A national survey and civil-protection authority photographs slopes, bridges and flood damage from the air. It needs a multirotor camera drone with a gimbal, flown within sight of the pilot and giving sharp stills while it hovers. District offices buy through one tender, judge offers on stated figures, and carry the aircraft ready to fly in a van. They fly it on dry days up to 40 °C.

The authority's stills camera weighs 500 g and is 140 mm wide, 105 high and 83 deep. Its 1/4-20 socket (ISO 1222) lies under the lens; the body reaches 84 mm to the right of it and 56 mm to the left. Existing chargers serve 22.2 V packs.

The maker is a small equipment firm that works metal, plastics, rubber, wood and electronics. Its suppliers provide motors, castings, mouldings, textiles, optics and finished composite parts.

| Need | Target or limit |
|---|---|
| Yearly volume | 100 |
| Camera tilt | straight down to at least 15° above level |
| Camera roll | at least 30° each way |
| Clear view, hovering, level to straight down | 3:2 picture 60° wide |
| Take-off mass, with camera and pack | 5.5 kg |
| Hover | 730 W, for 14 minutes |
| Width with rotors turning | 1,350 mm at most |
| Height | 500 mm at most |
| Level landing | 3 g |
| Sideways knock at the highest point | 50 N |
| One lift motor stopped | the others can still carry the weight |
| Changing camera or battery | by hand, without tools |

# The design

**1. The weight sets the loads**

The brief allows 5.5 kg. My tally of parts comes to about 6.3 kg, so I size for that: 62 N in hover. A 3 g landing puts 6.3 × 9.81 × 3 / 4 = 46 N on each of four feet. The other cases are full thrust on one arm and the 50 N knock.

**2. Six rotors, because one may stop**

Four rotors of 21 inches would fit in 1,350 mm and hover on less power, but a quadcopter that loses one can't balance. With six, I can throttle back the rotor opposite the dead one, and the other four still lift 4 × 20 = 80 N. Eight 14 inch rotors also fit, but two more sets of motor, propeller, controller and arm add about 0.6 kg.

Six 15 inch propellers stand on a 405 mm radius. They sweep 1,190 mm with 25 mm between tips. That fits the van, so the arms needn't fold.

Each bought outrunner drives its propeller directly. Hover takes 0.23 N m at 4,300 rpm against 0.25 rated; 20 N takes 0.45 N m at 6,000 rpm, which is the motor's peak. At 320 rpm per volt, 22.2 V gives 7,100 rpm unloaded. Dry weather allows open windings and a vented hub.

**3. A hub that clamps plain tubes**

Each arm is a 25 × 0.6 mm tube in 7075, held at 55 and 105 mm from the centre between two 1.5 mm plates in 6061. At full thrust it carries 20 N × 295 mm = 5.9 N m at the outer clamp, or 22 MPa, and its tip rises about 0.7 mm. Carbon arms would save only some 0.11 kg in all, and we would have to buy them in, so I stay with aluminium.

The clamps' halves stop 1 mm apart, so they grip the tube before they meet. The bolt torque, 0.9 N m, therefore sets the grip. A motor plate on each arm's tip clamp carries the motor beyond the tube's end, and the leads enter the open tube there.

**4. Feet outside the picture**

Legs on the arms would put landing loads into the thin tubes. Instead, two bent hoops hang from bearers under the hub and stand on skids 632 mm apart. The front feet lie about 60° off the lens's axis, against 30° for the picture's edge.

- The hoops are 13 × 1 mm tube in 6061. Without help from the cross rails, 46 N × 0.25 m over 101 mm³ at the bolt hole gives 114 MPa, against a yield of about 275.
- The skids are 10 × 1 mm tube in 7075. The foot stands 105 mm beyond its tee: 4.8 N m over 58 mm³ gives 83 MPa.
- Two struts and two square rails tie the legs together and carry battery and gimbal.

**5. A gimbal that hangs in balance**

The aircraft turns itself, so the camera needs only roll and tilt. Geared servos would add backlash to the picture; I drive both axes directly with the same 30 × 16 mm torque motor, 0.15 N m rated and 0.27 peak.

A tilt axis behind the camera would be simpler. At 56 mm behind, though, the camera alone asks 0.5 × 9.81 × 0.056 = 0.27 N m, all that the motor has. So a yoke carries the tilt axis through the camera, which slides fore and aft until it balances; a 1 mm pad under it sets its height. With 1 mm of error left, tilt needs 0.007 N m and roll 0.009. The rest is for gusts and acceleration.

The tilt drive sits on the left, so the roll axis lies 17 mm left of the middle, through the mass that it turns. That mass of 0.94 kg stands at most 73 mm ahead of the front roll bearing, and the two bearings are 27 mm apart. At 3 g the front one carries up to 28 × 100 / 27 = 104 N. Encoders read the joints' own shafts, and pins in notches stop each axis about 3° past its range.

**6. Rubber between rotors and camera**

Eight damper balls carry the 1.25 kg gimbal, at 1.5 N each in hover and 4.6 N in a 3 g landing. Balls for 3 N would be overloaded by half, so these are rated for 6 N, which also leaves room if the gimbal outweighs my tally. The hanger stands on top of them, so weight presses the balls and doesn't pull them out of their holes. If they fail, the hanger settles on the plate below, and two slack cords keep it there.

**7. The compass stands above the currents**

The satellite receiver and compass stand on a mast, 89 mm above the upper plate. Whether that is far enough isn't shown: the compass error has to be measured at full current, and the battery's leads twisted if it is too large. The 50 N knock, at the receiver's top edge, bends the 5 mm rod with 4.1 N m, or 334 MPa; 7075 yields near 500. A 3 mm plate under the foot spans two hub bolts: 5.1 N m, half to each side, over 18.9 mm³ gives 135 MPa. A strip half as thick would see four times that, and yield.

**8. Power and leads**

730 W for 0.24 h is 175 Wh. Using 80 % of the pack asks 219 Wh, so I take six cells of 10 Ah, 222 Wh and 1.4 kg. Each speed controller has a 25 A fuse and each regulator a 2 A fuse. A common fuse could drop the aircraft, so there is none; the battery plug is the only hard stop.

Three leads run through each arm to a controller in the hub. The gimbal's supply and signal leads follow the left strap, and slack loops cross both axes.

**Making, at 100 a year**

- Laser-cut sheet: hub plates, hatch, motor plates, tray, damper plate, hanger and cradle. The last two are 5052, which folds well.
- Milled 6061: clamps, bearers, drive housings and yoke.
- Turned: gimbal shafts, coupling, collar, tubes, thumb nuts and mast foot.
- Sawn tube: arms, skids, struts and rails. The hoops are draw-bent.
- Printed PA12: tees, gimbal case and encoder covers, which need no tooling.
- Vacuum-formed ABS: the canopy, with 5° of draft on its skirt. The rubber feet are moulded.
- Bought: motors, propellers, controllers, radios, battery, bearings and dampers.

**Assembly and service**

1. Screw the power board's hatch to the lower plate; wire the hub while it is open.
2. Lay in clamps and arms, then bolt on the upper plate.
3. Build the undercarriage and bolt it under the hub.
4. Clamp on the motors; fit autopilot, canopy and mast.
5. Build the gimbal, hang it on four thumb nuts, and plug in its leads.
6. Fit and balance the camera; then fit the battery, and the propellers last. Plug the battery in only after that: a motor that starts cuts the hand at its nut.

For service, the canopy comes off and the controllers' plugs are pulled through windows in the upper plate. The power board then comes out below, once its three small plugs are free too. Removing the gimbal also means opening its case to unplug two leads, and cutting the tie that holds them to the strap.

**Check against the brief**

- Volume, 100 a year: no piece needs more than simple tooling. Met.
- Tilt: 90° down, 20° up against 15°. Met.
- Roll: 35° each way against 30°. Met in the air. On the ground, beyond about 26°, a corner of the gimbal would lie up to 10 mm below the feet, and the ground turns it back, so the legs must grow by more than that.
- Clear view: met. The front propellers' tips stand 32° above the lens and the picture's top edge at 21°, so they show once the aircraft pitches forward by more than about 10°. With 17 inch propellers that falls to about 7°.
- Mass: missed, at about 6.3 kg, and perhaps 6.8. I see no cheap way to shed 0.8 kg, so we must ask the authority whether it would accept 6.8 kg or a little more.
- Hover power: missed on paper, and to be tested. 621 W at the shafts and 85 % efficiency give 731 W at 6.3 kg, before up to 33 W for gimbal and radios; a cautious estimate at 6.8 kg is 1,220 W. If larger propellers can't bring it down to 730 W, we must ask the authority about power and time too.
- Flight time: 14 minutes at 730 W, but only 9 on the cautious estimate. I count it as missed until tests show otherwise. The propellers must grow to 17 inches, on longer arms and stronger motors, and still fit: 2 × 457 + 432 = 1,346 mm. At best they draw 15/17 of the power, which lifts the cautious estimate only to 10 minutes, so their saving has to be measured and may not be enough. At 6.3 kg they ask about 0.26 N m at 3,350 rpm in hover, and 0.51 N m at 20 N; a motor has to be found for that whose extra mass doesn't eat the saving.
- Width 1,190 mm, or 1,346 mm with 17 inch propellers, of 1,350, and height 441 mm of 500: met.
- Landing at 3 g: hoops and skids hold by calculation; the rest of the undercarriage is to be tested. So are the dampers, which see 4.6 N each of their 6 N; their stiffer rubber may cost sharpness, which has to be tested too.
- Knock of 50 N: mast and plate hold by calculation; the foot's screw, the bonds and the receiver's tape are to be tested.
- One motor stopped: 80 N against 62 to 67 N, if the propellers give 20 N at 0.45 N m. Should the cautious estimate's extra power be theirs, they give less, so thrust has to be measured and the new motors sized by it. Even if they do give 20 N, each of the four needs 0.35 to 0.38 N m, past its rating, so the aircraft must land at once. Turning and tilting are then coupled, so control is to be tested. To keep it from falling on someone, the autopilot is set to hold it level and let its heading go; that has to be proved on a tether.
- Camera and battery by hand: met, with a knurled screw, two hook-and-loop straps and push-in plugs.
- Flying at 40 °C: open. Motors, controllers and battery need a hover test at that heat, and the new motors a rating for it.

Other weak spots: at 6.8 kg the lift motors hover at their full rated torque, so the new ones need more in hand. The camera's side clears the right-hand pivot by only 0.5 mm, which folding tolerances can use up; cradle and yoke must be wider. Without power, the gimbal swings freely, so it needs a clip for the van.

**Too heavy, and unproven on four rotors**

The model that follows doesn't have the 17 inch propellers yet, nor their arms and motors, the longer legs, the wider cradle and yoke or the clip. Its release waits for level flight on four rotors, the dampers' tests, a measured 14 minutes, the other tests above and the authority's answer on weight.

design.py (build123d, millimetres) builds the pieces and their assembly, and ends with product, the parts list, where each made piece names the folder of its shop programs. Part 1 of 3:

FILE: design.py
"""Six-rotor camera drone with a roll-and-tilt gimbal. The camera looks along +y."""

import math

from build123d import *


def sin(degrees):
    return math.sin(math.radians(degrees))


def cos(degrees):
    return math.cos(math.radians(degrees))


def tan(degrees):
    return math.tan(math.radians(degrees))


# ---------------------------------------------------------------- sizes

M2_CLEAR, M3_CLEAR, M4_CLEAR = 2.4, 3.4, 4.5
M3_CORE, TAP_DEPTH, CORE_DEPTH = 2.5, 10, 12  # blind M3 holes
LEAD_IN, CROSS_PIN_D = 0.3, 3
SLEEVE_D, SLEEVE_HOLE = 6, 6.1  # where a bolt crosses a tube, a sleeve passes one wall and stands on the other
SPLIT = 0.5  # each half of a split clamp stops this far short of the tube's axis
MOTOR_BEARING = ROTOR_BEARING = (6, 13, 5)  # 686
AXIS_BEARING = (8, 16, 5)  # 688
SEAT_PRESS = 0.014  # an N7 seat, as a bearing in aluminium wants; shoulders and the shaft hold each ring in

ARMS = [60 * k for k in range(6)]
BAYS = [a + 30 for a in ARMS]
ARM_Z, ARM_D, ARM_WALL, TUBE_WALL, ARM_ROOT, ARM_TIP = 320, 25, 0.6, 0.8, 46, 384
PLATE_T, SHEET_T, HUB_FLAT, HUB_CORNER, HUB_HOLE = 2, 1.5, 112, 118, 26
CABLE_SLOT_AT, CABLE_SLOT, VENT_SLOT, WINDOW_R, WINDOW = (85, 20), (24, 9, 4), (36, 12), 80, (36, 20, 6)
HATCH_D, HATCH_OPENING, HATCH_PCD, HATCH_NUT_HOLE = 105, 86, 96, 4.2  # the power board comes out this way
CLAMP_W, CLAMP_H, CLAMP_BOLTS = 39, 14, 32
ROOT_CLAMP_L, ROOT_CLAMPS, TIP_CLAMP_L = 10, (55, 105), 18
TIP_CLAMP_R = ARM_TIP - TIP_CLAMP_L / 2
BELLY_Z, HUB_FLOOR_Z = ARM_Z - CLAMP_H - SHEET_T, ARM_Z - CLAMP_H
HUB_ROOF_Z, DECK_Z, HATCH_Z = ARM_Z + CLAMP_H, ARM_Z + CLAMP_H + SHEET_T, BELLY_Z - SHEET_T

# Lift motors, bought finished and balanced: heights from the underside of the base
MOTOR_R, MOTOR_PCD, MOTOR_PLATE_D, MOTOR_PLATE_HOLE = 405, 25, CLAMP_W, 14
BASE_D, BASE_FLOOR, BASE_RIM, BASE_RIM_WALL, BASE_NOTCH, BASE_NOTCH_Z = 44, 4.5, 12.5, 1.5, 10, 7
BASE_VENT_D, BASE_VENT_R = 8, 15.25
STEM_D, STEM_SHOULDER_D, STEM_BORE, STEM_TOP = 16.96, 20, 11.5, 33
STATOR_D, STATOR_Z, STATOR_H, STATOR_SLOTS, POLES, AIR_GAP = 46, 19, 10, 12, 14, 0.5
FLUX_D, FLUX_BORE, FLUX_Z, FLUX_H = 52, 50, 13.5, 21
BELL_Z, BELL_ROOF, BELL_CONE, BELL_TOP, BELL_BOSS_D = FLUX_Z + FLUX_H, 39.5, 42, 49, 22
SPIGOT_H, SPIGOT_BORE = 3, 47
VENTS, VENT_D, VENT_R, BELL_SCREW_Z = 6, 8, 17.5, 45.5
SHAFT_D, SHAFT_END, SHAFT_TOP, SHAFT_COLLAR_D, SHAFT_THREAD_Z, FLAT, FLAT_L = 6, -2.5, 67, 8, 55, 0.5, 6
CLIP_GROOVE_D, CLIP_T, END_FLOAT = 4, 0.7, 0.1  # DIN 6799
PROP_PITCH, PROP_HUB_D, PROP_HUB_H = 140, 20, 7
BLADE = [(7, 13, 5.5), (24, 19, 4.2), (45, 32, 3.4), (70, 37, 3), (110, 31, 2.3), (150, 22, 1.7), (178, 14, 1.2), (190, 6, 0.8)]  # radius, chord, thickness
PROP_ANGLES = [70, 30, 75, 125, 170, 120]

# Canopy and mast
CANOPY_FLAT, CANOPY_TOP_FLAT, CANOPY_H, CANOPY_SKIRT, CANOPY_DRAFT, CANOPY_WALL, CANOPY_EDGE = 85, 61, 52, 8, 5, 1, 3
POST_H, POST_R, POST_ANGLES = 55, 46, (30, 150, 210, 330)
CANOPY_Z = DECK_Z + POST_H + CANOPY_WALL - CANOPY_H
MAST_Y, MAST_D, MAST_L, MAST_BORE = -108, 5, 75, 5.1
FOOT_D, FOOT_H, FOOT_SOCKET, SEAT_D, SEAT_H = 12, 20, 9, 30, 6
MAST_PLATE_T, MAST_PLATE_W = 3, 16  # it spans two clamp bolts
MAST_PLATE_BOLT = (ROOT_CLAMPS[1] * cos(60) - CLAMP_BOLTS / 2 * sin(60), -ROOT_CLAMPS[1] * sin(60) - CLAMP_BOLTS / 2 * cos(60))
MAST_Z = DECK_Z + MAST_PLATE_T + FOOT_H - FOOT_SOCKET
PUCK_D, PUCK_H, PUCK_Z = 54, 16, MAST_Z + MAST_L

BALL_D, BALL_Y, BALL_SOCKET = 28, 234, 6
SKID_X, SKID_Z, SKID_D, SKID_WALL, SKID_L = 316, BALL_D / 2, 10, 1, 2 * (BALL_Y + BALL_SOCKET)
HOOP_Y, HOOP_Z, HOOP_D, HOOP_WALL, HOOP_BEND, SPLAY, LEG_END = 117, 288, 13, 1, 56, 24, 8
LEG_RUN = (HOOP_Z - SKID_Z) / cos(SPLAY)
HOOP_CORNER_X = SKID_X - LEG_RUN * sin(SPLAY)
TEE_D, TEE_BRANCH_D, TEE_PLAY, TEE_BOLT_Z = 18, 15, 0.2, 19
BEARER_X = ROOT_CLAMPS[1] * cos(60) + CLAMP_BOLTS / 2 * sin(60)
BEARER_BOLT_Y = ROOT_CLAMPS[1] * sin(60) - CLAMP_BOLTS / 2 * cos(60)
BEARER_W, BEARER_H, BEARER_WEB, BEARER_WAIST, BEARER_PAD = 10, 28, 6, 3.5, 15
STRUT_Z, STRUT_D, STRUT_END = 210, 10, 9
STRUT_RUN, STRUT_L = (STRUT_Z - SKID_Z) / cos(SPLAY), 2 * (HOOP_Y - STRUT_END)
STRUT_X = SKID_X - STRUT_RUN * sin(SPLAY)
RAIL_Y, RAIL_Z, RAIL_W, RAIL_L, RAIL_BOLT_IN, RAIL_LUG = 62, 189, 15, 536, 10, 5
RAIL_CLAMP_L, RAIL_CLAMP_WALL, RAIL_SLIT = 10, 2, 3
RAIL_TOP, RAIL_BOTTOM = RAIL_Z + RAIL_W / 2, RAIL_Z - RAIL_W / 2

# Battery and dampers
BATTERY, PAD_T, STRAP_Y, STRAP_W, STRAP_T = (68, 168, 50), 2, 38, 20, 1
TRAY_T, TRAY_BEND, TRAY_LIP, TRAY_WINDOW = SHEET_T, 4, (44, 14), (44, 96, 8)  # a padded lip at each end stops the pack
TRAY_HALF, BATTERY_Z = BATTERY[1] / 2 + PAD_T - TRAY_BEND, RAIL_TOP + TRAY_T + PAD_T
THUMB_X, THUMB_D, THUMB_NECK_D, THUMB_BALL_Z = 47, 13, 7, 10
STUD_SLEEVE_D, STUD_SLEEVE_HOLE = 8, 8.1  # each tray bolt is tightened in a tapped sleeve, and stands under the rail as a stud
TOMMY_D, TOMMY_Z = 2, 12.5  # a cross hole to tighten each thumb nut by
DAMPER_COLUMNS, DAMPER_Y, DAMPER_ROWS = (-72, -56, 0, 72), -9, 72  # their middle lies over the gimbal's centre of mass, at any tilt and roll
DAMPERS = [(x, DAMPER_Y + s * DAMPER_ROWS / 2) for x in DAMPER_COLUMNS for s in (-1, 1)]
DAMPER_H, DAMPER_NECK, TIE_X, TIE_HOLE = 8, 7, 73, 6

# Gimbal drive: depths from its front face
SQUARE, SQUARE_CORNER, SQUARE_BOLTS = 34, 3, 26
HOUSING_L, HOUSING_LIP, LIP_BORE, CAP_T, CAP_PILOT, CAP_HOLE, WAVE_H = 30, 1.5, 13.5, 5, 1.5, 10, 0.5
SERVO_D, SERVO_Z, SERVO_H, SERVO_BORE, END_TURNS, LEAD_NOTCH = 30, 9.5, 16, 17.6, 2.5, 5
JOURNAL_D, SHAFT_END_D, SHOULDER_D, MAGNET = AXIS_BEARING[0], 7.97, 10, (4, 2)
MAGNET_PROUD = 0.2  # shaft and magnet end this far past the cap: near the encoder's chip, and out of the rear bearing's steel ring
COVER_H, COVER_NOTCH, COVER_SEAT, COVER_SCREWS, ENCODER_W = 5, 8.5, 3, 24, 15
DRIVE_L = HOUSING_L + CAP_T + COVER_H
BOSS_D, BOSS_L, BOSS_GAP = 22, 12, 1  # what is pinned on a drive's shaft
STOP_R, STOP_D, STOP_L, STOP_HOLE, STOP_HOLE_DEPTH, NOTCH_W, NOTCH_DEPTH = 10.5, 3, 8, 3.1, 5, 4, 2.5

# Gimbal: sizes from the middle of the tilt axis. Each axis runs through the centre of mass of what it turns
GIMBAL_Y, GIMBAL_Z, ROLL_X, TILT_RANGE, ROLL_RANGE = 18, 88, -17, (-90, 20), (-35, 35)
CRADLE_W, CRADLE_T, CRADLE_BEND, CRADLE_DROP, CRADLE_TRAY, EYE_D = 176, 2, 2, 39, (-26, 16), 26
CAMERA_PAD, TRIPOD_Y, TRIPOD_SLOT, TRIPOD_TRAVEL = (52, 36, 1), -6, 6.6, 5  # the camera slides fore and aft until it balances
CAMERA_BASE = CAMERA_PAD[2] - CRADLE_DROP
YOKE_Y, YOKE_X, YOKE_T, YOKE_H, YOKE_KEY, YOKE_HEEL, YOKE_SCREWS = -56, (-97, 90), 6, 18, 1.5, 2.5, 10  # the inner faces of bar and arms
PILLAR_L, COUPLING_PCD, PILOT_D, PILOT_H = 12, 16, 8, 1.5
TILT_DRIVE_X, ROLL_DRIVE_Y = YOKE_X[0] - YOKE_T - PILLAR_L, YOKE_Y - BOSS_L - BOSS_GAP
COUPLING_L = -TILT_DRIVE_X - BOSS_GAP - CRADLE_W / 2
COLLAR_NOSE, COLLAR_L, STUB_HEAD_D, STUB_HEAD_T, STUB_FLATS = 2.5, 11, 14, 1.5, 12
TUBE_D, TUBE_BORE, TUBE_END, TUBE_PCD, TUBE_DEPTH = 20, 18, 6, 14, 11
TUBE_Y, PEG_D, PEG_L, PEG_BORE = ROLL_DRIVE_Y - TUBE_DEPTH, TUBE_BORE - 0.1, 12, 13  # the tubes are bonded and pinned on the saddle's pegs
HANGER_X, HANGER_T, HANGER_BEND, HANGER_W, BRIDGE = 88, 3, 4, 20, (160, DAMPER_ROWS + 14)
BRIDGE_Y, BRIDGE_Z = DAMPER_Y - GIMBAL_Y, RAIL_BOTTOM + DAMPER_H - GIMBAL_Z
HANGER_Y, HANGER_KNEES = BRIDGE_Y + (HANGER_W - BRIDGE[1]) / 2, (66, 90)  # the straps step back under the rear rail, behind the yoke
CASE_W, CASE_Z, CASE_L, CASE_WALL, CASE_FRONT = 46, (-20, 66), 28, 1.5, 2
LID_SCREWS = [(x, z) for x in (-20, 20) for z in (-14, 8, 30)]
CASE_PORT, CASE_INLET_Z, CASE_BUSH_D = (18, 6), 38, 4.5  # leads are laid into the port before the lid shuts it; bushes take the screws' force past the nylon

# Boards and the places of their pads and sockets
BOARD_T, BOARD_HOLES, BOARD_HOLE_D, BOARD_SPACER, MOUNT_H = 1.6, 45, 3.2, 4, 8
POWER_BOARD_D, ESC_PAD_R, ESC_PAD_GAP, BATTERY_PAD_X = 84, 37.5, 7, 5.5
POWER_SOCKETS = {"5 V": (11, 19), "12 V": (-11, -19), "sense": (-11, 19)}
AUTOPILOT_W, STATUS_LAMP, LIGHT_PIPE_D, LIGHT_PIPE_HOLE, LIGHT_PIPE_L = 56, (14, -15), 3, 3.1, 44.5
AUTOPILOT_SOCKETS = {"supply": (11, 23), "telemetry": (23, 0), "receiver": (-23, 0), "gimbal": (-11, -23), "satellite": (11, -23), "sense": (-11, 23)}
ESC_SOCKETS = [(23, 11), (0, 23), (-23, 11), (-23, -11), (0, -23), (23, -11)]
GIMBAL_BOARD, GIMBAL_BOARD_HOLES, GIMBAL_BOARD_SEAT = (34, 80), [(-13, 3), (13, 3), (13, 36)], 8
GIMBAL_LAMP, LID_PIPE_L = (14, 12), 19
GIMBAL_SOCKETS = {"supply": (-6, 35.5), "sensor": (-11, 27), "shutter": (-2, 26), "video": (12.5, 28), "roll": (-12, -10.5), "tilt": (-12, -29.5)}
ESC, ESC_R, REGULATOR, REGULATOR_R, RADIO, RADIO_R = (46, 24, 10), 85, (20, 26, 9), 70, (28, 18, 13), 94
REGULATORS, SIGNAL_PLUG_H, POWER_PLUG_H, ESC_PLUG_H = {"5 V": 60, "12 V": 240}, 7.3, 9.8, 20  # JST GH, JST XH and XT30, each mated
PLUG, PLUG_AT, MONITOR, MONITOR_AT, LEAN = (16, 22, 34), (44, -100, 212), (20, 10, 54), (26, -108, 160), 25
LEAD_MOUNT_Y, LEAD_MOUNT_H, WIRE_MOUNT_H = -38, 12, 3


# ---------------------------------------------------------------- sketches that several pieces use

BELOW = (Align.CENTER, Align.CENTER, Align.MAX)
ABOVE = (Align.CENTER, Align.CENTER, Align.MIN)


def half_section(points):
    """The section of a round piece, from (radius, height) corners."""
    with BuildSketch(Plane.XZ) as section:
        Polygon(*points, align=None)
    return section.sketch


def bolted_square():
    """The section of the gimbal's drives."""
    with BuildSketch() as square:
        RectangleRounded(SQUARE, SQUARE, SQUARE_CORNER)
        with GridLocations(SQUARE_BOLTS, SQUARE_BOLTS, 2, 2):
            Circle(M3_CLEAR / 2, mode=Mode.SUBTRACT)
    return square.sketch


def seat_section(bearing, lip_bore, top, press=SEAT_PRESS, spring=0):
    """A bearing's seat below z = top, with its lead-in, and the bore through its lip down to z = 0."""
    r, floor = (bearing[1] - press) / 2, top - bearing[2] - spring
    return half_section([(0, 0), (lip_bore / 2, 0), (lip_bore / 2, floor), (r, floor), (r, top - LEAD_IN), (r + LEAD_IN, top), (0, top)])


def blind_m3():
    """A tapped hole below z = 0, with its core hole."""
    with BuildPart() as hole:
        Cylinder(1.5, TAP_DEPTH, align=BELOW)
        Cylinder(M3_CORE / 2, CORE_DEPTH, align=BELOW)
    return hole.part


def hub_outline():
    """What the two hub plates share: outline, clamp holes, cable slots and a lightening slot along each arm."""
    with BuildSketch() as outline:
        RegularPolygon(HUB_FLAT, 6, major_radius=False, rotation=30)
        RegularPolygon(HUB_CORNER, 6, major_radius=False, mode=Mode.INTERSECT)
        fillet(outline.vertices(), 10)
        with PolarLocations(0, len(ARMS)):
            with Locations(*[(r, s * CLAMP_BOLTS / 2) for r in ROOT_CLAMPS for s in (-1, 1)]):
                Circle(M3_CLEAR / 2, mode=Mode.SUBTRACT)
            with Locations(*[(CABLE_SLOT_AT[0], s * CABLE_SLOT_AT[1]) for s in (-1, 1)]):
                RectangleRounded(*CABLE_SLOT, mode=Mode.SUBTRACT)
            with Locations((sum(ROOT_CLAMPS) / 2, 0)):
                SlotOverall(*VENT_SLOT, mode=Mode.SUBTRACT)
    return outline.sketch


def make_tube(d, length, wall=TUBE_WALL):
    with BuildPart() as tube:
        with BuildSketch():
            Circle(d / 2)
            Circle(d / 2 - wall, mode=Mode.SUBTRACT)
        extrude(amount=length)
    return tube.part


# ---------------------------------------------------------------- hub and arms

def make_lower_plate():
    with BuildPart() as plate:
        extrude(hub_outline(), SHEET_T)
        with BuildSketch():  # cooling slots under the speed controllers, and the hatch's opening
            with PolarLocations(ESC_R, len(BAYS), BAYS[0]):
                SlotOverall(*VENT_SLOT)
            Circle(HATCH_OPENING / 2)
            with PolarLocations(HATCH_PCD / 2, 3, 90):
                Circle(HATCH_NUT_HOLE / 2)
        extrude(amount=SHEET_T, mode=Mode.SUBTRACT)
    return plate.part


def board_seat():
    """The cable hole and the 45 mm board pattern, in hatch and upper plate."""
    with BuildSketch() as holes:
        Circle(HUB_HOLE / 2)
        with GridLocations(BOARD_HOLES, BOARD_HOLES, 2, 2):
            Circle(M3_CLEAR / 2)
    return holes.sketch


def make_belly_hatch():
    with BuildPart() as hatch:
        with BuildSketch():
            Circle(HATCH_D / 2)
            add(board_seat(), mode=Mode.SUBTRACT)
            with PolarLocations(HATCH_PCD / 2, 3, 90):
                Circle(M3_CLEAR / 2, mode=Mode.SUBTRACT)
        extrude(amount=SHEET_T)
    return hatch.part


def make_upper_plate():
    with BuildPart() as plate:
        extrude(hub_outline(), SHEET_T)
        with BuildSketch():  # fingers reach the speed controllers' supply plugs through these windows
            with PolarLocations(WINDOW_R, len(BAYS), BAYS[0]):
                RectangleRounded(*WINDOW)
            add(board_seat())
            with Locations((0, MAST_Y), *[(POST_R * cos(a), POST_R * sin(a)) for a in POST_ANGLES]):
                Circle(M3_CLEAR / 2)
        extrude(amount=SHEET_T, mode=Mode.SUBTRACT)
    return plate.part


def make_clamp_half(length):
    """The arm runs along z; the half lies on its +y side."""
    with BuildPart() as half:
        with BuildSketch() as profile:
            with Locations((0, SPLIT)):
                Rectangle(CLAMP_W, CLAMP_H - SPLIT, align=(Align.CENTER, Align.MIN))
            fillet(profile.vertices(), 1)
            Circle(ARM_D / 2, mode=Mode.SUBTRACT)
        extrude(amount=length / 2, both=True)
        with BuildSketch(Plane.XZ):
            with GridLocations(CLAMP_BOLTS, 0, 2, 1):
                Circle(M3_CLEAR / 2)
        extrude(amount=-CLAMP_H, mode=Mode.SUBTRACT)
    return half.part


def make_root_clamp():
    return make_clamp_half(ROOT_CLAMP_L)


def make_tip_clamp():
    return make_clamp_half(TIP_CLAMP_L)


def make_arm():
    return make_tube(ARM_D, ARM_TIP - ARM_ROOT, ARM_WALL)


def make_motor_plate():
    reach = MOTOR_R - TIP_CLAMP_R
    with BuildPart() as plate:
        with BuildSketch() as outline:
            Rectangle(reach + TIP_CLAMP_L / 2, CLAMP_W, align=(Align.MAX, Align.CENTER))
            fillet(outline.vertices().group_by(Axis.X)[0], 2)
            Circle(MOTOR_PLATE_D / 2)
            Circle(MOTOR_PLATE_HOLE / 2, mode=Mode.SUBTRACT)
            with PolarLocations(MOTOR_PCD / 2, 4, 45):
                Circle(M3_CLEAR / 2, mode=Mode.SUBTRACT)
            with Locations((-reach, -CLAMP_BOLTS / 2), (-reach, CLAMP_BOLTS / 2)):
                Circle(M3_CLEAR / 2, mode=Mode.SUBTRACT)
        extrude(amount=PLATE_T)
    return plate.part


# ---------------------------------------------------------------- lift motor and propeller

BASE_OUTSIDE = [(BASE_D / 2 - 1.5, 0), (BASE_D / 2, 1.5), (BASE_D / 2, BASE_RIM), (STEM_SHOULDER_D / 2, BASE_RIM), (STEM_SHOULDER_D / 2, STATOR_Z),
                (STEM_D / 2, STATOR_Z), (STEM_D / 2, STEM_TOP - LEAD_IN), (STEM_D / 2 - LEAD_IN, STEM_TOP)]
SEAT_R, LOW_SEAT_TOP, TOP_BEARING_Z = (MOTOR_BEARING[1] - SEAT_PRESS) / 2, MOTOR_BEARING[2], STEM_TOP - MOTOR_BEARING[2]
BASE_TOP_SEAT = [(SEAT_R + LEAD_IN, STEM_TOP), (SEAT_R, STEM_TOP - LEAD_IN), (SEAT_R, TOP_BEARING_Z), (STEM_BORE / 2, TOP_BEARING_Z)]
BASE_LOW_SEAT = [(SEAT_R + LEAD_IN, 0), (SEAT_R, LEAD_IN), (SEAT_R, LOW_SEAT_TOP), (STEM_BORE / 2, LOW_SEAT_TOP)]


def make_motor_base():
    with BuildPart() as base:
        revolve(half_section(BASE_OUTSIDE + BASE_TOP_SEAT + BASE_LOW_SEAT[::-1]), Axis.Z)
        with BuildSketch(Plane.XY.offset(BASE_FLOOR)):
            Circle(BASE_D / 2 - BASE_RIM_WALL)
            Circle(STEM_SHOULDER_D / 2, mode=Mode.SUBTRACT)
        extrude(amount=BASE_RIM - BASE_FLOOR, mode=Mode.SUBTRACT)
        with BuildSketch(Plane.XY.offset(BASE_NOTCH_Z)):  # air comes in here, and the leads go out
            with PolarLocations(BASE_D / 2, VENTS):
                Rectangle(8, BASE_NOTCH)
        extrude(amount=BASE_RIM, mode=Mode.SUBTRACT)
        with PolarLocations(MOTOR_PCD / 2, 4, 45):
            Cylinder(1.5, BASE_FLOOR, align=ABOVE, mode=Mode.SUBTRACT)
        with PolarLocations(BASE_VENT_R, 4):
            Cylinder(BASE_VENT_D / 2, BASE_FLOOR, align=ABOVE, mode=Mode.SUBTRACT)
    return base.part


SPIGOT_R, SPIGOT_Z = FLUX_BORE / 2, BELL_Z - SPIGOT_H
BELL_SPIGOT = [(SPIGOT_R - LEAD_IN, SPIGOT_Z), (SPIGOT_R, SPIGOT_Z + 2 * LEAD_IN), (SPIGOT_R, BELL_Z), (FLUX_D / 2, BELL_Z)]
BELL_CROWN = [(BELL_BOSS_D / 2 - 1, BELL_TOP), (BELL_BOSS_D / 2, BELL_TOP - 1), (BELL_BOSS_D / 2, BELL_CONE), (FLUX_D / 2 - 3, BELL_Z + 4), (FLUX_D / 2, BELL_Z + 1.5)]
BELL_HOLLOW = [(SPIGOT_BORE / 2, SPIGOT_Z), (SPIGOT_BORE / 2, BELL_Z + 1), (10, BELL_ROOF)]


def make_motor_bell():
    with BuildPart() as bell:
        revolve(half_section(BELL_SPIGOT + BELL_CROWN[::-1] + [(SHAFT_D / 2, BELL_TOP), (SHAFT_D / 2, BELL_ROOF)] + BELL_HOLLOW[::-1]), Axis.Z)
        with PolarLocations(VENT_R, VENTS, 30):
            Cylinder(VENT_D / 2, BELL_TOP, align=ABOVE, mode=Mode.SUBTRACT)
        with BuildSketch(Plane.YZ):
            with Locations((0, BELL_SCREW_Z)):
                Circle(1.5)
        extrude(amount=BELL_BOSS_D, mode=Mode.SUBTRACT)
    return bell.part


FLUX_INSIDE = [(FLUX_BORE / 2 + LEAD_IN, FLUX_H), (FLUX_BORE / 2, FLUX_H - LEAD_IN), (FLUX_BORE / 2, 0)]


def make_flux_ring():
    with BuildPart() as ring:
        revolve(half_section([(FLUX_D / 2, 0), (FLUX_D / 2, FLUX_H)] + FLUX_INSIDE), Axis.Z)
    return ring.part


SHAFT_FOOT = [(SHAFT_D / 2 - LEAD_IN, SHAFT_END), (SHAFT_D / 2, SHAFT_END + LEAD_IN), (SHAFT_D / 2, STEM_TOP), (SHAFT_COLLAR_D / 2, STEM_TOP)]
SHAFT_STUD = [(SHAFT_D / 2 - 0.7, SHAFT_TOP), (SHAFT_D / 2, SHAFT_TOP - 0.7), (SHAFT_D / 2, BELL_ROOF), (SHAFT_COLLAR_D / 2, BELL_ROOF)]
CLIP_GROOVE = (-END_FLOAT - CLIP_T - 0.05, -END_FLOAT)


def make_motor_shaft():
    """The propeller's nut draws propeller and bell down on the collar; the M6 thread is at the top."""
    with BuildPart() as shaft:
        revolve(half_section([(0, SHAFT_END)] + SHAFT_FOOT + SHAFT_STUD[::-1] + [(0, SHAFT_TOP)]), Axis.Z)
        with BuildSketch(Plane.XY.offset(CLIP_GROOVE[0])):
            Circle(SHAFT_D)
            Circle(CLIP_GROOVE_D / 2, mode=Mode.SUBTRACT)
        extrude(amount=CLIP_GROOVE[1] - CLIP_GROOVE[0], mode=Mode.SUBTRACT)
        with Locations((SHAFT_D / 2, 0, BELL_SCREW_Z)):
            Box(2 * FLAT, SHAFT_D, FLAT_L, mode=Mode.SUBTRACT)
    return shaft.part


def make_stator_stack():
    with BuildPart() as stack:
        with BuildSketch(Plane.XY.offset(STATOR_Z)):
            Circle(STATOR_D / 2)
            Circle(STATOR_D / 2 - 1.5, mode=Mode.SUBTRACT)
            with PolarLocations(STATOR_D / 2, STATOR_SLOTS, 180 / STATOR_SLOTS):
                Rectangle(5, 2, mode=Mode.SUBTRACT)
            with PolarLocations(16.5, STATOR_SLOTS):
                Rectangle(11, 3)
            Circle(12)
            Circle(8.5, mode=Mode.SUBTRACT)
        extrude(amount=STATOR_H)
        chamfer([e for e in stack.edges().filter_by(GeomType.CIRCLE) if e.radius < 9], LEAD_IN)
    return stack.part


def make_winding():
    with BuildPart() as winding:
        with Locations((0, 0, STATOR_Z + STATOR_H / 2)):
            with PolarLocations(16.75, STATOR_SLOTS):
                Box(8.5, 6.2, STATOR_H + 5)
                Box(8.5, 3, STATOR_H, mode=Mode.SUBTRACT)
        revolve(half_section([(14, STATOR_Z - 6), (18, STATOR_Z - 6), (18, STATOR_Z - 2), (14, STATOR_Z - 2)]), Axis.Z)  # the coils' links
    return winding.part


def make_magnet_ring():
    inner = STATOR_D / 2 + AIR_GAP
    with BuildPart() as ring:
        with BuildSketch(Plane.XY.offset(STATOR_Z)):
            Circle(FLUX_BORE / 2 - 0.03)
            Circle(inner, mode=Mode.SUBTRACT)
            with PolarLocations(inner, POLES):
                Rectangle(2, 2, mode=Mode.SUBTRACT)
        extrude(amount=STATOR_H)
    return ring.part


def make_propeller(hand):
    """15 x 5.5 inch. hand: 1 lifts when it turns anticlockwise from above, -1 clockwise."""
    with BuildPart() as blade:
        for r, chord, thick in BLADE:
            twist = min(math.degrees(math.atan(PROP_PITCH / (2 * math.pi * r))), 1.3 * (r - BLADE[0][0]))
            with BuildSketch(Plane((r, 0, PROP_HUB_H / 2), x_dir=(0, cos(twist), hand * sin(twist)), z_dir=(1, 0, 0))):
                with BuildLine():
                    aerofoil = [(-0.55, -0.1), (-0.2, 0.35), (0.15, 0.5), (0.38, 0.3), (0.45, -0.1), (0.36, -0.42), (0, -0.45), (-0.55, -0.3)]
                    skin = Spline(*[(hand * u * chord, v * thick) for u, v in aerofoil])
                    Line(skin @ 1, skin @ 0)
                make_face()
        loft()
    with BuildPart() as propeller:
        Cylinder(PROP_HUB_D / 2, PROP_HUB_H, align=ABOVE, rotation=(0, 0, 90))
        with PolarLocations(0, 2):
            add(blade.part)
        Cylinder(SHAFT_D / 2 + 0.05, PROP_HUB_H, align=ABOVE, mode=Mode.SUBTRACT)
    return propeller.part


# ---------------------------------------------------------------- canopy and mast

def canopy_body(inset=0, below=0):
    """The six-sided canopy as a solid, or the room inside it; below carries its skirt further down."""
    knee = CANOPY_FLAT - CANOPY_SKIRT * tan(CANOPY_DRAFT)
    lean = math.degrees(math.atan((knee - CANOPY_TOP_FLAT) / (CANOPY_H - CANOPY_SKIRT)))
    mean, mitre = (lean + CANOPY_DRAFT) / 2, inset / cos((lean - CANOPY_DRAFT) / 2)
    levels = [(-below, CANOPY_FLAT + below * tan(CANOPY_DRAFT) - inset / cos(CANOPY_DRAFT)),
              (CANOPY_SKIRT - mitre * sin(mean), knee - mitre * cos(mean)),
              (CANOPY_H - inset, CANOPY_TOP_FLAT - inset * tan(45 - lean / 2))]
    with BuildPart() as body:
        for z, flat in levels:
            with BuildSketch(Plane.XY.offset(z)) as level:
                RegularPolygon(flat, 6, major_radius=False, rotation=30)
                fillet(level.vertices(), 2 * CANOPY_EDGE - inset)
        loft(ruled=True)
        fillet(body.edges().group_by(Axis.Z)[-1], CANOPY_EDGE - inset)
    return body.part


def make_canopy():
    with BuildPart() as canopy:
        add(canopy_body())
        add(canopy_body(CANOPY_WALL, 1), mode=Mode.SUBTRACT)
        with Locations(*[(POST_R * cos(a), POST_R * sin(a), CANOPY_H) for a in POST_ANGLES]):
            Hole(M3_CLEAR / 2, 3)
        with Locations((*STATUS_LAMP, CANOPY_H)):
            Hole(LIGHT_PIPE_HOLE / 2, 3)
    return canopy.part


FOOT_OUTSIDE = [(3.75, FOOT_H), (4.5, FOOT_H - 2), (4.5, 10), (FOOT_D / 2, 8), (FOOT_D / 2, 0)]
SEAT_OUTSIDE = [(4, 0), (4.5, 0.5), (4.5, SEAT_H - 3), (SEAT_D / 2, SEAT_H - 1.5), (SEAT_D / 2, SEAT_H)]


def make_mast_foot():
    floor = FOOT_H - FOOT_SOCKET
    with BuildPart() as foot:
        revolve(half_section(FOOT_OUTSIDE[::-1] + [(MAST_BORE / 2, FOOT_H), (MAST_BORE / 2, floor), (1.5, floor), (1.5, 0)]), Axis.Z)
    return foot.part


def make_mast_plate():
    x, y, half = MAST_PLATE_BOLT[0], MAST_PLATE_BOLT[1] - MAST_Y, MAST_PLATE_W / 2
    side = [(14, -half), (x + 6, y - 8), (x + 6, y + 6), (14, half)]
    with BuildPart() as plate:
        with BuildSketch() as outline:
            Polygon(*side, *[(-u, v) for u, v in side[::-1]], align=None)
            fillet(outline.vertices(), 5)
            with Locations((-x, y), (0, 0), (x, y)):
                Circle(M3_CLEAR / 2, mode=Mode.SUBTRACT)
        extrude(amount=MAST_PLATE_T)
    return plate.part


def make_mast():
    return make_pin(MAST_D, MAST_L)


def make_antenna_seat():
    with BuildPart() as seat:
        revolve(half_section(SEAT_OUTSIDE + [(MAST_BORE / 2, SEAT_H), (MAST_BORE / 2, 0)]), Axis.Z)
    return seat.part


def make_satellite_receiver():
    with BuildPart() as puck:
        Cylinder(PUCK_D / 2, PUCK_H, align=ABOVE)
        fillet(puck.edges().sort_by(Axis.Z)[-1], 10)
        fillet(puck.edges().sort_by(Axis.Z)[0], 1.5)
    return puck.part


# ---------------------------------------------------------------- undercarriage

def make_hoop_bearer():
    """It runs along x; y = 0 lies against the hub, and a hoop lies in the saddle at each end."""
    with BuildPart() as bearer:
        with BuildSketch() as profile:
            Rectangle(2 * HOOP_Y, BEARER_WEB, align=(Align.CENTER, Align.MIN))
            with GridLocations(2 * HOOP_Y - BEARER_PAD, 0, 2, 1):
                Rectangle(BEARER_PAD, BEARER_H, align=(Align.CENTER, Align.MIN))
            fillet([v for v in profile.vertices() if abs(v.Y - BEARER_WEB) < 0.1 and abs(v.X) < HOOP_Y - 1], 5)
            chamfer([v for v in profile.vertices() if abs(v.Y - BEARER_H) < 0.1 and abs(v.X) < HOOP_Y - 1], 8)
            with Locations((0, BEARER_WAIST + 10)):
                SlotCenterToCenter(2 * BEARER_BOLT_Y - 36, 20, mode=Mode.SUBTRACT)
            with Locations((-HOOP_Y, BELLY_Z - HOOP_Z), (HOOP_Y, BELLY_Z - HOOP_Z)):
                Circle(HOOP_D / 2, mode=Mode.SUBTRACT)
        extrude(amount=BEARER_W / 2, both=True)
        with BuildSketch(Plane.XZ):
            with GridLocations(2 * BEARER_BOLT_Y, 0, 2, 1):
                Circle(M3_CLEAR / 2)
        extrude(amount=-BEARER_H, mode=Mode.SUBTRACT)
        with BuildSketch(Plane.YZ):
            with Locations((BELLY_Z - HOOP_Z, 0)):
                Circle(2)
        extrude(amount=HOOP_Y, both=True, mode=Mode.SUBTRACT)
    return bearer.part


def make_leg_hoop():
    end_x, end_z = SKID_X - LEG_END * sin(SPLAY), SKID_Z - HOOP_Z + LEG_END * cos(SPLAY)
    with BuildPart() as hoop:
        with BuildLine(Plane.XZ) as path:
            FilletPolyline((-end_x, end_z), (-HOOP_CORNER_X, 0), (HOOP_CORNER_X, 0), (end_x, end_z), radius=HOOP_BEND)
        with BuildSketch(Plane((-end_x, 0, end_z), x_dir=(0, 1, 0), z_dir=(sin(SPLAY), 0, cos(SPLAY)))):
            with Locations(Rot(0, 0, 45)):
                Circle(HOOP_D / 2)
                Circle(HOOP_D / 2 - HOOP_WALL, mode=Mode.SUBTRACT)
        sweep(path=path.wire())
        for d, depth in ((SLEEVE_HOLE, HOOP_D), (M4_CLEAR, -HOOP_D)):  # level, where a landing doesn't strain the tube
            with BuildSketch(Plane.XZ):
                with GridLocations(2 * BEARER_X, 0, 2, 1):
                    Circle(d / 2)
            extrude(amount=depth, mode=Mode.SUBTRACT)
        for run, d in ((TEE_BOLT_Z, M3_CLEAR), (STRUT_RUN, CROSS_PIN_D)):
            with Locations(*[(s * (SKID_X - run * sin(SPLAY)), 0, SKID_Z - HOOP_Z + run * cos(SPLAY)) for s in (-1, 1)]):
                Cylinder(d / 2, 2 * HOOP_D, rotation=(90, 0, 0), mode=Mode.SUBTRACT)
    return hoop.part


HOOP_SLEEVE_L = round(HOOP_D / 2 + math.sqrt((HOOP_D / 2 - HOOP_WALL) ** 2 - (SLEEVE_D / 2) ** 2), 1)
RAIL_SLEEVE_L = RAIL_W - TUBE_WALL


def make_hoop_sleeve():
    return make_tube(SLEEVE_D, HOOP_SLEEVE_L)


def make_rail_sleeve():
    return make_tube(SLEEVE_D, RAIL_SLEEVE_L)


def make_stud_sleeve():
    return make_tube(STUD_SLEEVE_D, RAIL_SLEEVE_L, STUD_SLEEVE_D / 2 - 2)


def make_skid():
    return make_tube(SKID_D, SKID_L, SKID_WALL)


def make_strut():
    return make_tube(STRUT_D, STRUT_L)


def make_skid_tee():
    """The skid is bonded in along y, and the leg stands along z on a cross bolt."""
    bore = (HOOP_D + TEE_PLAY) / 2
    with BuildPart() as tee:
        revolve(half_section([(0, 0), (6.5, 0), (TEE_D / 2, 9), (TEE_D / 2, 28), (bore + 0.5, 28), (bore, 27.5), (bore, LEG_END), (0, LEG_END)]), Axis.Z)
        Cylinder(TEE_BRANCH_D / 2, 24, rotation=(90, 0, -90))
        Cylinder((SKID_D + TEE_PLAY) / 2, 24, rotation=(90, 0, 0), mode=Mode.SUBTRACT)
        for s in (-1, 1):
            with Locations((0, s * (TEE_D / 2 - 0.5), TEE_BOLT_Z)):
                Cylinder(3.75, 2, rotation=(90, 0, 0))
        with Locations((0, 0, TEE_BOLT_Z)):
            Cylinder(M3_CLEAR / 2, 2 * TEE_D, rotation=(90, 0, 0), mode=Mode.SUBTRACT)
    return tee.part


def make_strut_tee():
    """It is bonded and pinned on the leg, along z; the strut is bonded into the socket on +y."""
    with BuildPart() as tee:
        Cylinder(TEE_D / 2, 20)
        with BuildSketch(Plane.XZ):
            Circle(TEE_BRANCH_D / 2)
        extrude(amount=-24)
        Cylinder((HOOP_D + TEE_PLAY) / 2, 20, mode=Mode.SUBTRACT)
        with BuildSketch(Plane.XZ.offset(-STRUT_END)):
            Circle((STRUT_D + TEE_PLAY) / 2)
        extrude(amount=-24, mode=Mode.SUBTRACT)
        Cylinder(CROSS_PIN_D / 2, 2 * TEE_D, rotation=(90, 0, 0), mode=Mode.SUBTRACT)
    return tee.part


RAIL_COLLAR_R = STRUT_D / 2 + RAIL_CLAMP_WALL


def rail_clamp_outline():
    foot = RAIL_TOP - STRUT_Z
    with BuildSketch() as outline:
        with Locations((-RAIL_BOLT_IN - 4, foot)):
            RectangleRounded(RAIL_BOLT_IN + 2, RAIL_LUG - foot, 1, align=Align.MIN)
        Circle(RAIL_COLLAR_R)
    return outline.sketch


def make_rail_clamp():
    """A slit collar round the strut, along z. One bolt shuts it and holds the rail under its foot."""
    with BuildPart() as clamp:
        with BuildSketch() as profile:
            add(rail_clamp_outline())
            fillet([v for v in profile.vertices() if abs(math.hypot(v.X, v.Y) - RAIL_COLLAR_R) < 0.01 and v.X < 0], 2)
            Circle(STRUT_D / 2, mode=Mode.SUBTRACT)
            Rectangle(20, RAIL_SLIT, align=(Align.MAX, Align.CENTER), mode=Mode.SUBTRACT)
        extrude(amount=RAIL_CLAMP_L / 2, both=True)
        with Locations((-RAIL_BOLT_IN, 0, 0)):
            Cylinder(M3_CLEAR / 2, 40, rotation=(90, 0, 0), mode=Mode.SUBTRACT)
    return clamp.part


def make_ball_tip():
    with BuildPart() as ball:
        Sphere(BALL_D / 2)
        split(bisect_by=Plane.XY.offset(1.5 - BALL_D / 2))
        with Locations((0, 0, BALL_SOCKET)):
            Cylinder(SKID_D / 2 + 0.03, BALL_D, align=BELOW, mode=Mode.SUBTRACT)
    return ball.part


RAIL_HOLES = [(s * x, *sizes) for s in (-1, 1) for x, *sizes in ((THUMB_X, M4_CLEAR, STUD_SLEEVE_HOLE), (STRUT_X - RAIL_BOLT_IN, SLEEVE_HOLE, M3_CLEAR))]  # x, in the top wall, in the bottom wall


def make_cross_rail():
    with BuildPart() as rail:
        with BuildSketch(Plane.YZ):
            Rectangle(RAIL_W, RAIL_W)
            Rectangle(RAIL_W - 2 * TUBE_WALL, RAIL_W - 2 * TUBE_WALL, mode=Mode.SUBTRACT)
        extrude(amount=RAIL_L / 2, both=True)
        for x, top, bottom in RAIL_HOLES:
            with Locations((x, 0, 0)):
                Cylinder(top / 2, RAIL_W, align=ABOVE, mode=Mode.SUBTRACT)
                Cylinder(bottom / 2, RAIL_W, align=BELOW, mode=Mode.SUBTRACT)
    return rail.part


def make_rail_plug():
    with BuildPart() as plug:
        Box(RAIL_W, RAIL_W, 2, align=ABOVE)
        chamfer(plug.edges().group_by(Axis.Z)[-1], 0.8)
        Box(RAIL_W - 2 * TUBE_WALL + 0.04, RAIL_W - 2 * TUBE_WALL + 0.04, 9, align=BELOW)
        Box(10, 10, 9, align=BELOW, mode=Mode.SUBTRACT)
    return plug.part


# ---------------------------------------------------------------- battery tray and dampers

def bend_section(radius, thickness, quadrant):
    """A right-angled bend in sheet, about its centre."""
    with BuildSketch() as bend:
        Circle(radius + thickness)
        Circle(radius, mode=Mode.SUBTRACT)
        Rectangle(20, 20, align=quadrant, mode=Mode.INTERSECT)
    return bend.sketch


def tray_floor():
    with BuildSketch() as floor:  # outline and windows
        Rectangle(BATTERY[0] + 16, 2 * TRAY_HALF - 6)
        with GridLocations(0, 2 * RAIL_Y, 1, 2):
            Rectangle(2 * THUMB_X + 14, RAIL_W)
        fillet(floor.vertices(), 4)
        Rectangle(TRAY_LIP[0], 2 * TRAY_HALF)
        with GridLocations(2 * THUMB_X, 2 * RAIL_Y, 2, 2):
            Circle(M4_CLEAR / 2, mode=Mode.SUBTRACT)
        with GridLocations(BATTERY[0] + 3, 2 * STRAP_Y, 2, 2):
            SlotOverall(STRAP_W + 4, 3, rotation=90, mode=Mode.SUBTRACT)
        RectangleRounded(*TRAY_WINDOW, mode=Mode.SUBTRACT)
    return floor.sketch


def tray_lip():
    """From the end of its bend upward."""
    with BuildSketch() as lip:
        Rectangle(TRAY_LIP[0], TRAY_LIP[1] - TRAY_BEND, align=(Align.CENTER, Align.MIN))
        fillet(lip.vertices().group_by(Axis.Y)[-1], 3)
    return lip.sketch


def make_battery_tray():
    knee = TRAY_T + TRAY_BEND
    with BuildPart() as tray:
        with BuildSketch(Plane.YZ):
            with Locations((TRAY_HALF, knee)):
                add(bend_section(TRAY_BEND, TRAY_T, (Align.MIN, Align.MAX)))
        extrude(amount=TRAY_LIP[0] / 2, both=True)
        with BuildSketch(Plane.XZ.offset(-TRAY_HALF - TRAY_BEND)):
            with Locations((0, knee)):
                add(tray_lip())
        extrude(amount=-TRAY_T)
        mirror(about=Plane.XZ)
        extrude(tray_floor(), TRAY_T)
    return tray.part


def make_battery_pad():
    with BuildPart() as pad:  # cushions the pack
        with BuildSketch():
            RectangleRounded(BATTERY[0] - 4, BATTERY[1] - 10, 5)
            RectangleRounded(*TRAY_WINDOW, mode=Mode.SUBTRACT)
        extrude(amount=PAD_T)
    return pad.part


def make_lip_pad():
    with BuildPart() as pad:
        extrude(tray_lip(), PAD_T)
    return pad.part


def damper_holes():
    """For the dampers and the two safety cords, in damper plate and hanger."""
    with BuildSketch() as holes:
        with Locations(*DAMPERS):
            Circle(DAMPER_NECK / 2)
        with Locations((-TIE_X, DAMPER_Y), (TIE_X, DAMPER_Y)):
            Circle(TIE_HOLE / 2)
    return holes.sketch


def make_damper_plate():
    with BuildPart() as plate:
        with BuildSketch():  # outline and windows
            RectangleRounded(BRIDGE[0], 2 * RAIL_Y + RAIL_W, 24)
            with GridLocations(2 * THUMB_X, 2 * RAIL_Y, 2, 2):
                Circle(M4_CLEAR / 2, mode=Mode.SUBTRACT)
            add(damper_holes(), mode=Mode.SUBTRACT)
            with BuildSketch(mode=Mode.SUBTRACT) as window:  # the camera's shoulder rises into it at full roll
                with Locations((0, DAMPER_Y)):
                    Rectangle(BRIDGE[0] - 30, DAMPER_ROWS - 16)
                for left, right in zip(DAMPER_COLUMNS[1:], DAMPER_COLUMNS[2:]):
                    with Locations(((left + right) / 2, 0)):
                        Rectangle(right - left - 14, 2 * RAIL_Y - RAIL_W - 4)
                fillet(window.vertices(), 4)
        extrude(amount=SHEET_T)
    return plate.part


THUMB_BALL_HALF = math.sqrt(THUMB_D ** 2 - THUMB_NECK_D ** 2) / 2


def make_thumb_nut():
    with BuildPart() as nut:
        Cylinder(THUMB_NECK_D / 2, THUMB_BALL_Z, align=ABOVE)
        with Locations((0, 0, THUMB_BALL_Z)):
            Sphere(THUMB_D / 2)
        Cylinder(2, THUMB_BALL_Z + THUMB_D, align=ABOVE, mode=Mode.SUBTRACT)
        with Locations((0, 0, TOMMY_Z)):
            Cylinder(TOMMY_D / 2, 2 * THUMB_D, rotation=(90, 0, 0), mode=Mode.SUBTRACT)
    return nut.part


def make_damper():
    neck, top = DAMPER_NECK / 2, DAMPER_H + HANGER_T
    with BuildPart() as damper:
        with BuildSketch(Plane.XZ):
            with BuildLine():
                Polyline((5, 0), (neck, 0), (neck, -SHEET_T), (4.5, -SHEET_T), (4, -SHEET_T - 1.5), (2, -SHEET_T - 1.5), (2, 1))
                ThreePointArc((2, 1), (4.8, DAMPER_H / 2), (2, DAMPER_H - 1))
                Polyline((2, DAMPER_H - 1), (2, top + 1.5), (4, top + 1.5), (4.5, top), (neck, top), (neck, DAMPER_H), (5, DAMPER_H))
                ThreePointArc((5, DAMPER_H), (7, DAMPER_H / 2), (5, 0))
            make_face()
        revolve(axis=Axis.Z)
    return damper.part


# ---------------------------------------------------------------- gimbal

def hanger_bridge():
    """The hanger's flat top, up to where its bends begin. It lies between the rails"""
    with BuildSketch() as bridge:
        with Locations((0, BRIDGE_Y)):
            RectangleRounded(*BRIDGE, 4)
            RectangleRounded(BRIDGE[0] - 28, BRIDGE[1] - 28, 10, mode=Mode.SUBTRACT)
        with Locations(*[(s * (HANGER_X - HANGER_BEND - 5), HANGER_Y) for s in (-1, 1)]):
            Rectangle(10, HANGER_W)
        with Locations((0, -GIMBAL_Y)):
            add(damper_holes(), mode=Mode.SUBTRACT)
    return bridge.sketch


def hanger_leg():
    """One strap, from the tube up to its bend."""
    with BuildSketch() as leg:
        middle = [(TUBE_Y, 0), (TUBE_Y, HANGER_KNEES[0]), (HANGER_Y, HANGER_KNEES[1]), (HANGER_Y, BRIDGE_Z - HANGER_BEND)]
        Polygon(*[(y + s * HANGER_W / 2, z) for s in (1, -1) for y, z in middle[::s]], align=None)
        fillet(leg.vertices().filter_by_position(Axis.Y, *HANGER_KNEES), 5)
        with Locations((TUBE_Y, 0)):
            Circle(TUBE_D / 2 + 2)
            with PolarLocations(TUBE_PCD / 2, 4, 45):
                Circle(M3_CLEAR / 2, mode=Mode.SUBTRACT)
    return leg.sketch


def make_gimbal_hanger():
    with BuildPart() as hanger:
        with BuildSketch(Plane.YZ.offset(HANGER_X)):
            add(hanger_leg())
        extrude(amount=HANGER_T)
        with BuildSketch(Plane.XZ.offset(-HANGER_Y)):
            with Locations((HANGER_X - HANGER_BEND, BRIDGE_Z - HANGER_BEND)):
                add(bend_section(HANGER_BEND, HANGER_T, Align.MIN))
        extrude(amount=HANGER_W / 2, both=True)
        mirror(about=Plane.YZ)
        with BuildSketch(Plane.XY.offset(BRIDGE_Z)):
            add(hanger_bridge())
        extrude(amount=HANGER_T)
    return hanger.part


def make_hanger_tube(length):
    """From the saddle to a strap, which is screwed to its closed end."""
    with BuildPart() as tube:
        Cylinder(TUBE_D / 2, length, align=ABOVE)
        Cylinder(TUBE_BORE / 2, length - TUBE_END, align=ABOVE, mode=Mode.SUBTRACT)
        with PolarLocations(TUBE_PCD / 2, 4, 45):
            Cylinder(1.5, length, align=ABOVE, mode=Mode.SUBTRACT)
        with Locations((0, 0, PEG_L / 2)):
            Cylinder(CROSS_PIN_D / 2, 2 * TUBE_D, rotation=(90, 0, 0), mode=Mode.SUBTRACT)
    return tube.part


def make_short_tube():
    return make_hanger_tube(HANGER_X + ROLL_X - SQUARE / 2)


def make_long_tube():
    return make_hanger_tube(HANGER_X - ROLL_X - SQUARE / 2)


ROLL_NOTCH, TILT_NOTCH = [270 + a for a in ROLL_RANGE], [-a for a in TILT_RANGE[::-1]]
BAR_ENDS = (YOKE_X[0] - YOKE_KEY - ROLL_X, YOKE_X[1] + YOKE_KEY - ROLL_X)


def stop_notch(start, end):
    """The drive's stop pin runs in it."""
    with BuildSketch() as notch:
        SlotArc(Edge.make_circle(STOP_R, start_angle=start, end_angle=end), NOTCH_W)
    return notch.sketch


def bar_outline():
    with BuildSketch() as outline:
        with Locations((sum(BAR_ENDS) / 2, 0)):
            Rectangle(BAR_ENDS[1] - BAR_ENDS[0], YOKE_H)
        Circle(BOSS_D / 2)
        fillet(outline.vertices().filter_by_position(Axis.X, -BOSS_D / 2, BOSS_D / 2), 6)
    return outline.sketch


def make_yoke_bar():
    """About the roll axis, from its front face; its boss is pinned on the roll drive's shaft"""
    hole = blind_m3()
    with BuildPart() as bar:
        extrude(bar_outline(), YOKE_T)
        Cylinder(BOSS_D / 2, BOSS_L, align=ABOVE)
        with Locations((0, 0, BOSS_L)):
            CounterSinkHole(JOURNAL_D / 2, JOURNAL_D / 2 + LEAD_IN, counter_sink_angle=90)
        with Locations((0, 0, BOSS_L / 2)):
            Cylinder(CROSS_PIN_D / 2, 2 * BOSS_D, rotation=(90, 0, 0), mode=Mode.SUBTRACT)
        with BuildSketch(Plane.XY.offset(BOSS_L)):
            add(stop_notch(*ROLL_NOTCH))
        extrude(amount=NOTCH_DEPTH, dir=(0, 0, -1), mode=Mode.SUBTRACT)
        for s, x in zip((-1, 1), BAR_ENDS):
            with Locations(Pos(x, 0, YOKE_T / 2) * Rot(0, 90 * s, 0)):
                with GridLocations(0, YOKE_SCREWS, 1, 2):
                    add(hole, mode=Mode.SUBTRACT)
    return bar.part


KEYWAY_X, KEYWAY_W, ARM_SLOT = YOKE_T / 2 - YOKE_Y, YOKE_T + 0.05, ((35, 0), (47, 0), 10)


def yoke_arm(head):
    """About the tilt axis, from its outer face; the bar's end is keyed into its inner face"""
    with BuildPart() as arm:
        with BuildSketch() as outline:
            Rectangle(KEYWAY_X + YOKE_T / 2 + YOKE_HEEL, YOKE_H, align=(Align.MIN, Align.CENTER))
            fillet(outline.vertices().group_by(Axis.X)[-1], 2)
            add(head)
            fillet([v for v in outline.vertices() if abs(abs(v.Y) - YOKE_H / 2) < 0.01 and 0 < v.X < SQUARE], 4.5)
            with Locations((KEYWAY_X, -YOKE_SCREWS / 2), (KEYWAY_X, YOKE_SCREWS / 2)):
                Circle(M3_CLEAR / 2, mode=Mode.SUBTRACT)
        extrude(amount=YOKE_T)
        with Locations((KEYWAY_X, 0, YOKE_T)):
            Box(KEYWAY_W, YOKE_H, YOKE_KEY, align=BELOW, mode=Mode.SUBTRACT)
        with BuildSketch():
            SlotCenterPoint(*ARM_SLOT)
        extrude(amount=YOKE_T, mode=Mode.SUBTRACT)
    return arm.part


def make_drive_arm():
    blank = yoke_arm(RectangleRounded(SQUARE, SQUARE, SQUARE_CORNER))
    with BuildPart() as arm:
        add(blank)
        Hole(BOSS_D / 2 + BOSS_GAP)
        with GridLocations(SQUARE_BOLTS, SQUARE_BOLTS, 2, 2):
            Hole(1.5)
    return arm.part

def make_idler_arm():
    blank = yoke_arm(Circle(EYE_D / 2))
    with BuildPart() as arm:
        add(blank)
        revolve(seat_section(AXIS_BEARING, LIP_BORE, YOKE_T), Axis.Z, mode=Mode.SUBTRACT)
    return arm.part


COUPLING_BORE_L = BOSS_L + 1
COUPLING_FACE = [(PILOT_D / 2 - LEAD_IN, COUPLING_L + PILOT_H), (PILOT_D / 2, COUPLING_L + PILOT_H - LEAD_IN), (PILOT_D / 2, COUPLING_L), (BOSS_D / 2, COUPLING_L)]


def make_coupling():
    """It is pinned on the tilt drive's shaft, and the cradle is screwed to its other end."""
    hole = blind_m3()
    bore = [(0, COUPLING_BORE_L), (JOURNAL_D / 2, COUPLING_BORE_L), (JOURNAL_D / 2, LEAD_IN), (JOURNAL_D / 2 + LEAD_IN, 0)]
    with BuildPart() as coupling:
        revolve(half_section(bore + [(BOSS_D / 2, 0)] + COUPLING_FACE[::-1] + [(0, COUPLING_L + PILOT_H)]), Axis.Z)
        with Locations((0, 0, BOSS_L / 2)):
            Cylinder(CROSS_PIN_D / 2, 2 * BOSS_D, rotation=(90, 0, 0), mode=Mode.SUBTRACT)
        extrude(stop_notch(*TILT_NOTCH), NOTCH_DEPTH, dir=(0, 0, 1), mode=Mode.SUBTRACT)
        with Locations((0, 0, COUPLING_L)):
            with PolarLocations(COUPLING_PCD / 2, 4, 45):
                add(hole, mode=Mode.SUBTRACT)
    return coupling.part


STUB_BEARING_Z = YOKE_X[1] + CRADLE_T - CRADLE_W / 2
STUB_COLLAR_Z = STUB_BEARING_Z + AXIS_BEARING[2]
STUB_JOURNAL, STUB_L = STUB_COLLAR_Z + COLLAR_L - 3, STUB_COLLAR_Z + COLLAR_L + 9
STUB_STEM = [(2.3, STUB_L), (3, STUB_L - 0.7), (3, STUB_JOURNAL), (SHAFT_END_D / 2 - LEAD_IN, STUB_JOURNAL), (SHAFT_END_D / 2, STUB_JOURNAL - LEAD_IN),
             (SHAFT_END_D / 2, STUB_COLLAR_Z), (JOURNAL_D / 2, STUB_COLLAR_Z - LEAD_IN), (JOURNAL_D / 2, 0), (STUB_HEAD_D / 2, 0)]


def make_idler_stub():
    """Its nut clamps cheek, spacer, the bearing's inner ring and the collar against its head"""
    with BuildPart() as stub:
        revolve(half_section([(0, -STUB_HEAD_T), (STUB_HEAD_D / 2, -STUB_HEAD_T)] + STUB_STEM[::-1] + [(0, STUB_L)]), Axis.Z)
        Box(STUB_FLATS, 2 * STUB_HEAD_D, 3 * STUB_L, mode=Mode.INTERSECT)
    return stub.part


COLLAR_OUTSIDE = [(SHOULDER_D / 2, 0), (SHOULDER_D / 2, COLLAR_NOSE), (BOSS_D / 2 - 0.5, COLLAR_NOSE), (BOSS_D / 2, COLLAR_NOSE + 0.5), (BOSS_D / 2, COLLAR_L - 0.5), (BOSS_D / 2 - 0.5, COLLAR_L)]


def make_tilt_collar():
    """Its nose bears on the bearing's inner ring only."""
    with BuildPart() as collar:
        revolve(half_section(COLLAR_OUTSIDE + [(JOURNAL_D / 2, COLLAR_L), (JOURNAL_D / 2, 0)]), Axis.Z)
    return collar.part


CHEEK_X, CRADLE_KNEE = CRADLE_W / 2 - CRADLE_T - CRADLE_BEND, CRADLE_BEND - CRADLE_DROP  # where the bends begin and end


def cradle_tray():
    back, front = CRADLE_TRAY
    with BuildSketch() as tray:
        with Locations((0, back)):
            Rectangle(2 * CHEEK_X, front - back, align=(Align.CENTER, Align.MIN))
        with Locations((0, TRIPOD_Y)):  # for the 1/4-20 UNC tripod screw of ISO 1222
            SlotCenterToCenter(2 * TRIPOD_TRAVEL, TRIPOD_SLOT, rotation=90, mode=Mode.SUBTRACT)
    return tray.sketch


def cradle_cheek():
    """Both cheeks are alike: the driver reaches the coupling's screws through the holes of the other."""
    back, front = CRADLE_TRAY
    with BuildSketch() as cheek:
        Polygon((back, CRADLE_KNEE), (front, CRADLE_KNEE), (front, CRADLE_KNEE + 10), (EYE_D / 2, 0), (-EYE_D / 2, 0), (back, CRADLE_KNEE + 10), align=None)
        Circle(EYE_D / 2)
        Circle(PILOT_D / 2 + 0.1, mode=Mode.SUBTRACT)
        with PolarLocations(COUPLING_PCD / 2, 4, 45):
            Circle(M3_CLEAR / 2, mode=Mode.SUBTRACT)
    return cheek.sketch


def make_cradle():
    back, front = CRADLE_TRAY
    with BuildPart() as cradle:
        with BuildSketch(Plane.YZ.offset(CHEEK_X + CRADLE_BEND)):
            add(cradle_cheek())
        extrude(amount=CRADLE_T)
        with BuildSketch(Plane.XZ.offset(-front)):
            with Locations((CHEEK_X, CRADLE_KNEE)):
                add(bend_section(CRADLE_BEND, CRADLE_T, (Align.MIN, Align.MAX)))
        extrude(amount=front - back)
        mirror(about=Plane.YZ)
        with BuildSketch(Plane.XY.offset(-CRADLE_DROP)):
            add(cradle_tray())
        extrude(amount=-CRADLE_T)
    return cradle.part


def make_camera_pad():
    """It keeps the camera from twisting and its screw from shaking loose; its thickness sets the camera's height."""
    with BuildPart() as pad:
        with BuildSketch():
            RectangleRounded(*CAMERA_PAD[:2], 4)
            SlotCenterToCenter(2 * TRIPOD_TRAVEL, TRIPOD_SLOT + 1, rotation=90, mode=Mode.SUBTRACT)
        extrude(amount=CAMERA_PAD[2])
    return pad.part


CASE_MIDDLE = sum(CASE_Z) / 2
LID_PIPE_AT = (GIMBAL_LAMP[0], GIMBAL_LAMP[1] + CASE_MIDDLE)


def case_outline(inset=0):
    with BuildSketch() as outline:
        with Locations((0, CASE_MIDDLE)):
            RectangleRounded(CASE_W - 2 * inset, CASE_Z[1] - CASE_Z[0] - 2 * inset, 3 - inset)
    return outline.sketch


def make_roll_case():
    """It sits on the roll drive's cap, with y up. The gimbal's board stands in it, and all its sockets face the lid."""
    bosses = [(x, y + CASE_MIDDLE, GIMBAL_BOARD_SEAT) for x, y in GIMBAL_BOARD_HOLES]
    with BuildPart() as case:
        extrude(case_outline(), CASE_L)
        with BuildSketch(Plane.XY.offset(CASE_FRONT)):
            add(case_outline(CASE_WALL))
            with Locations(*LID_SCREWS):
                Circle(2.5, mode=Mode.SUBTRACT)
        extrude(amount=CASE_L, mode=Mode.SUBTRACT)
        with BuildSketch():  # for the encoder's cover, the bushes and the roll drive's plug
            add(cover_outline(0.5))
            with GridLocations(SQUARE_BOLTS, SQUARE_BOLTS, 2, 2):
                Circle(CASE_BUSH_D / 2 + 0.1)
            with Locations((0, CASE_INLET_Z)):
                RectangleRounded(18, 7, 2)
        extrude(amount=CASE_FRONT, mode=Mode.SUBTRACT)
        with Locations(*bosses):
            Cylinder(3.5, GIMBAL_BOARD_SEAT, align=BELOW)
            Hole(1.15, GIMBAL_BOARD_SEAT)
        with Locations((0, CASE_Z[0], GIMBAL_BOARD_SEAT)):  # the board's lower end rests here
            Box(12, 6, 2.5, align=(Align.CENTER, Align.MIN, Align.MAX))
        with Locations(*[(x, y, CASE_L) for x, y in LID_SCREWS]):
            Hole(0.85, 8)
        with Locations((0, CASE_Z[1], CASE_L)):
            Box(CASE_PORT[0], 3 * CASE_WALL, CASE_PORT[1], align=BELOW, mode=Mode.SUBTRACT)
    return case.part


def make_case_lid():
    with BuildPart() as lid:
        extrude(case_outline(), PLATE_T)
        with Locations(*LID_SCREWS):
            Hole(M2_CLEAR / 2)
        with Locations(LID_PIPE_AT):
            Hole(LIGHT_PIPE_HOLE / 2)
    return lid.part


# ---------------------------------------------------------------- direct drive of the gimbal, the same on both axes

FRONT_BEARING_TOP, ROTOR_BEARING_Z, WINDING_ROOM = HOUSING_LIP + AXIS_BEARING[2], HOUSING_L - CAP_PILOT, SERVO_D - 1.4
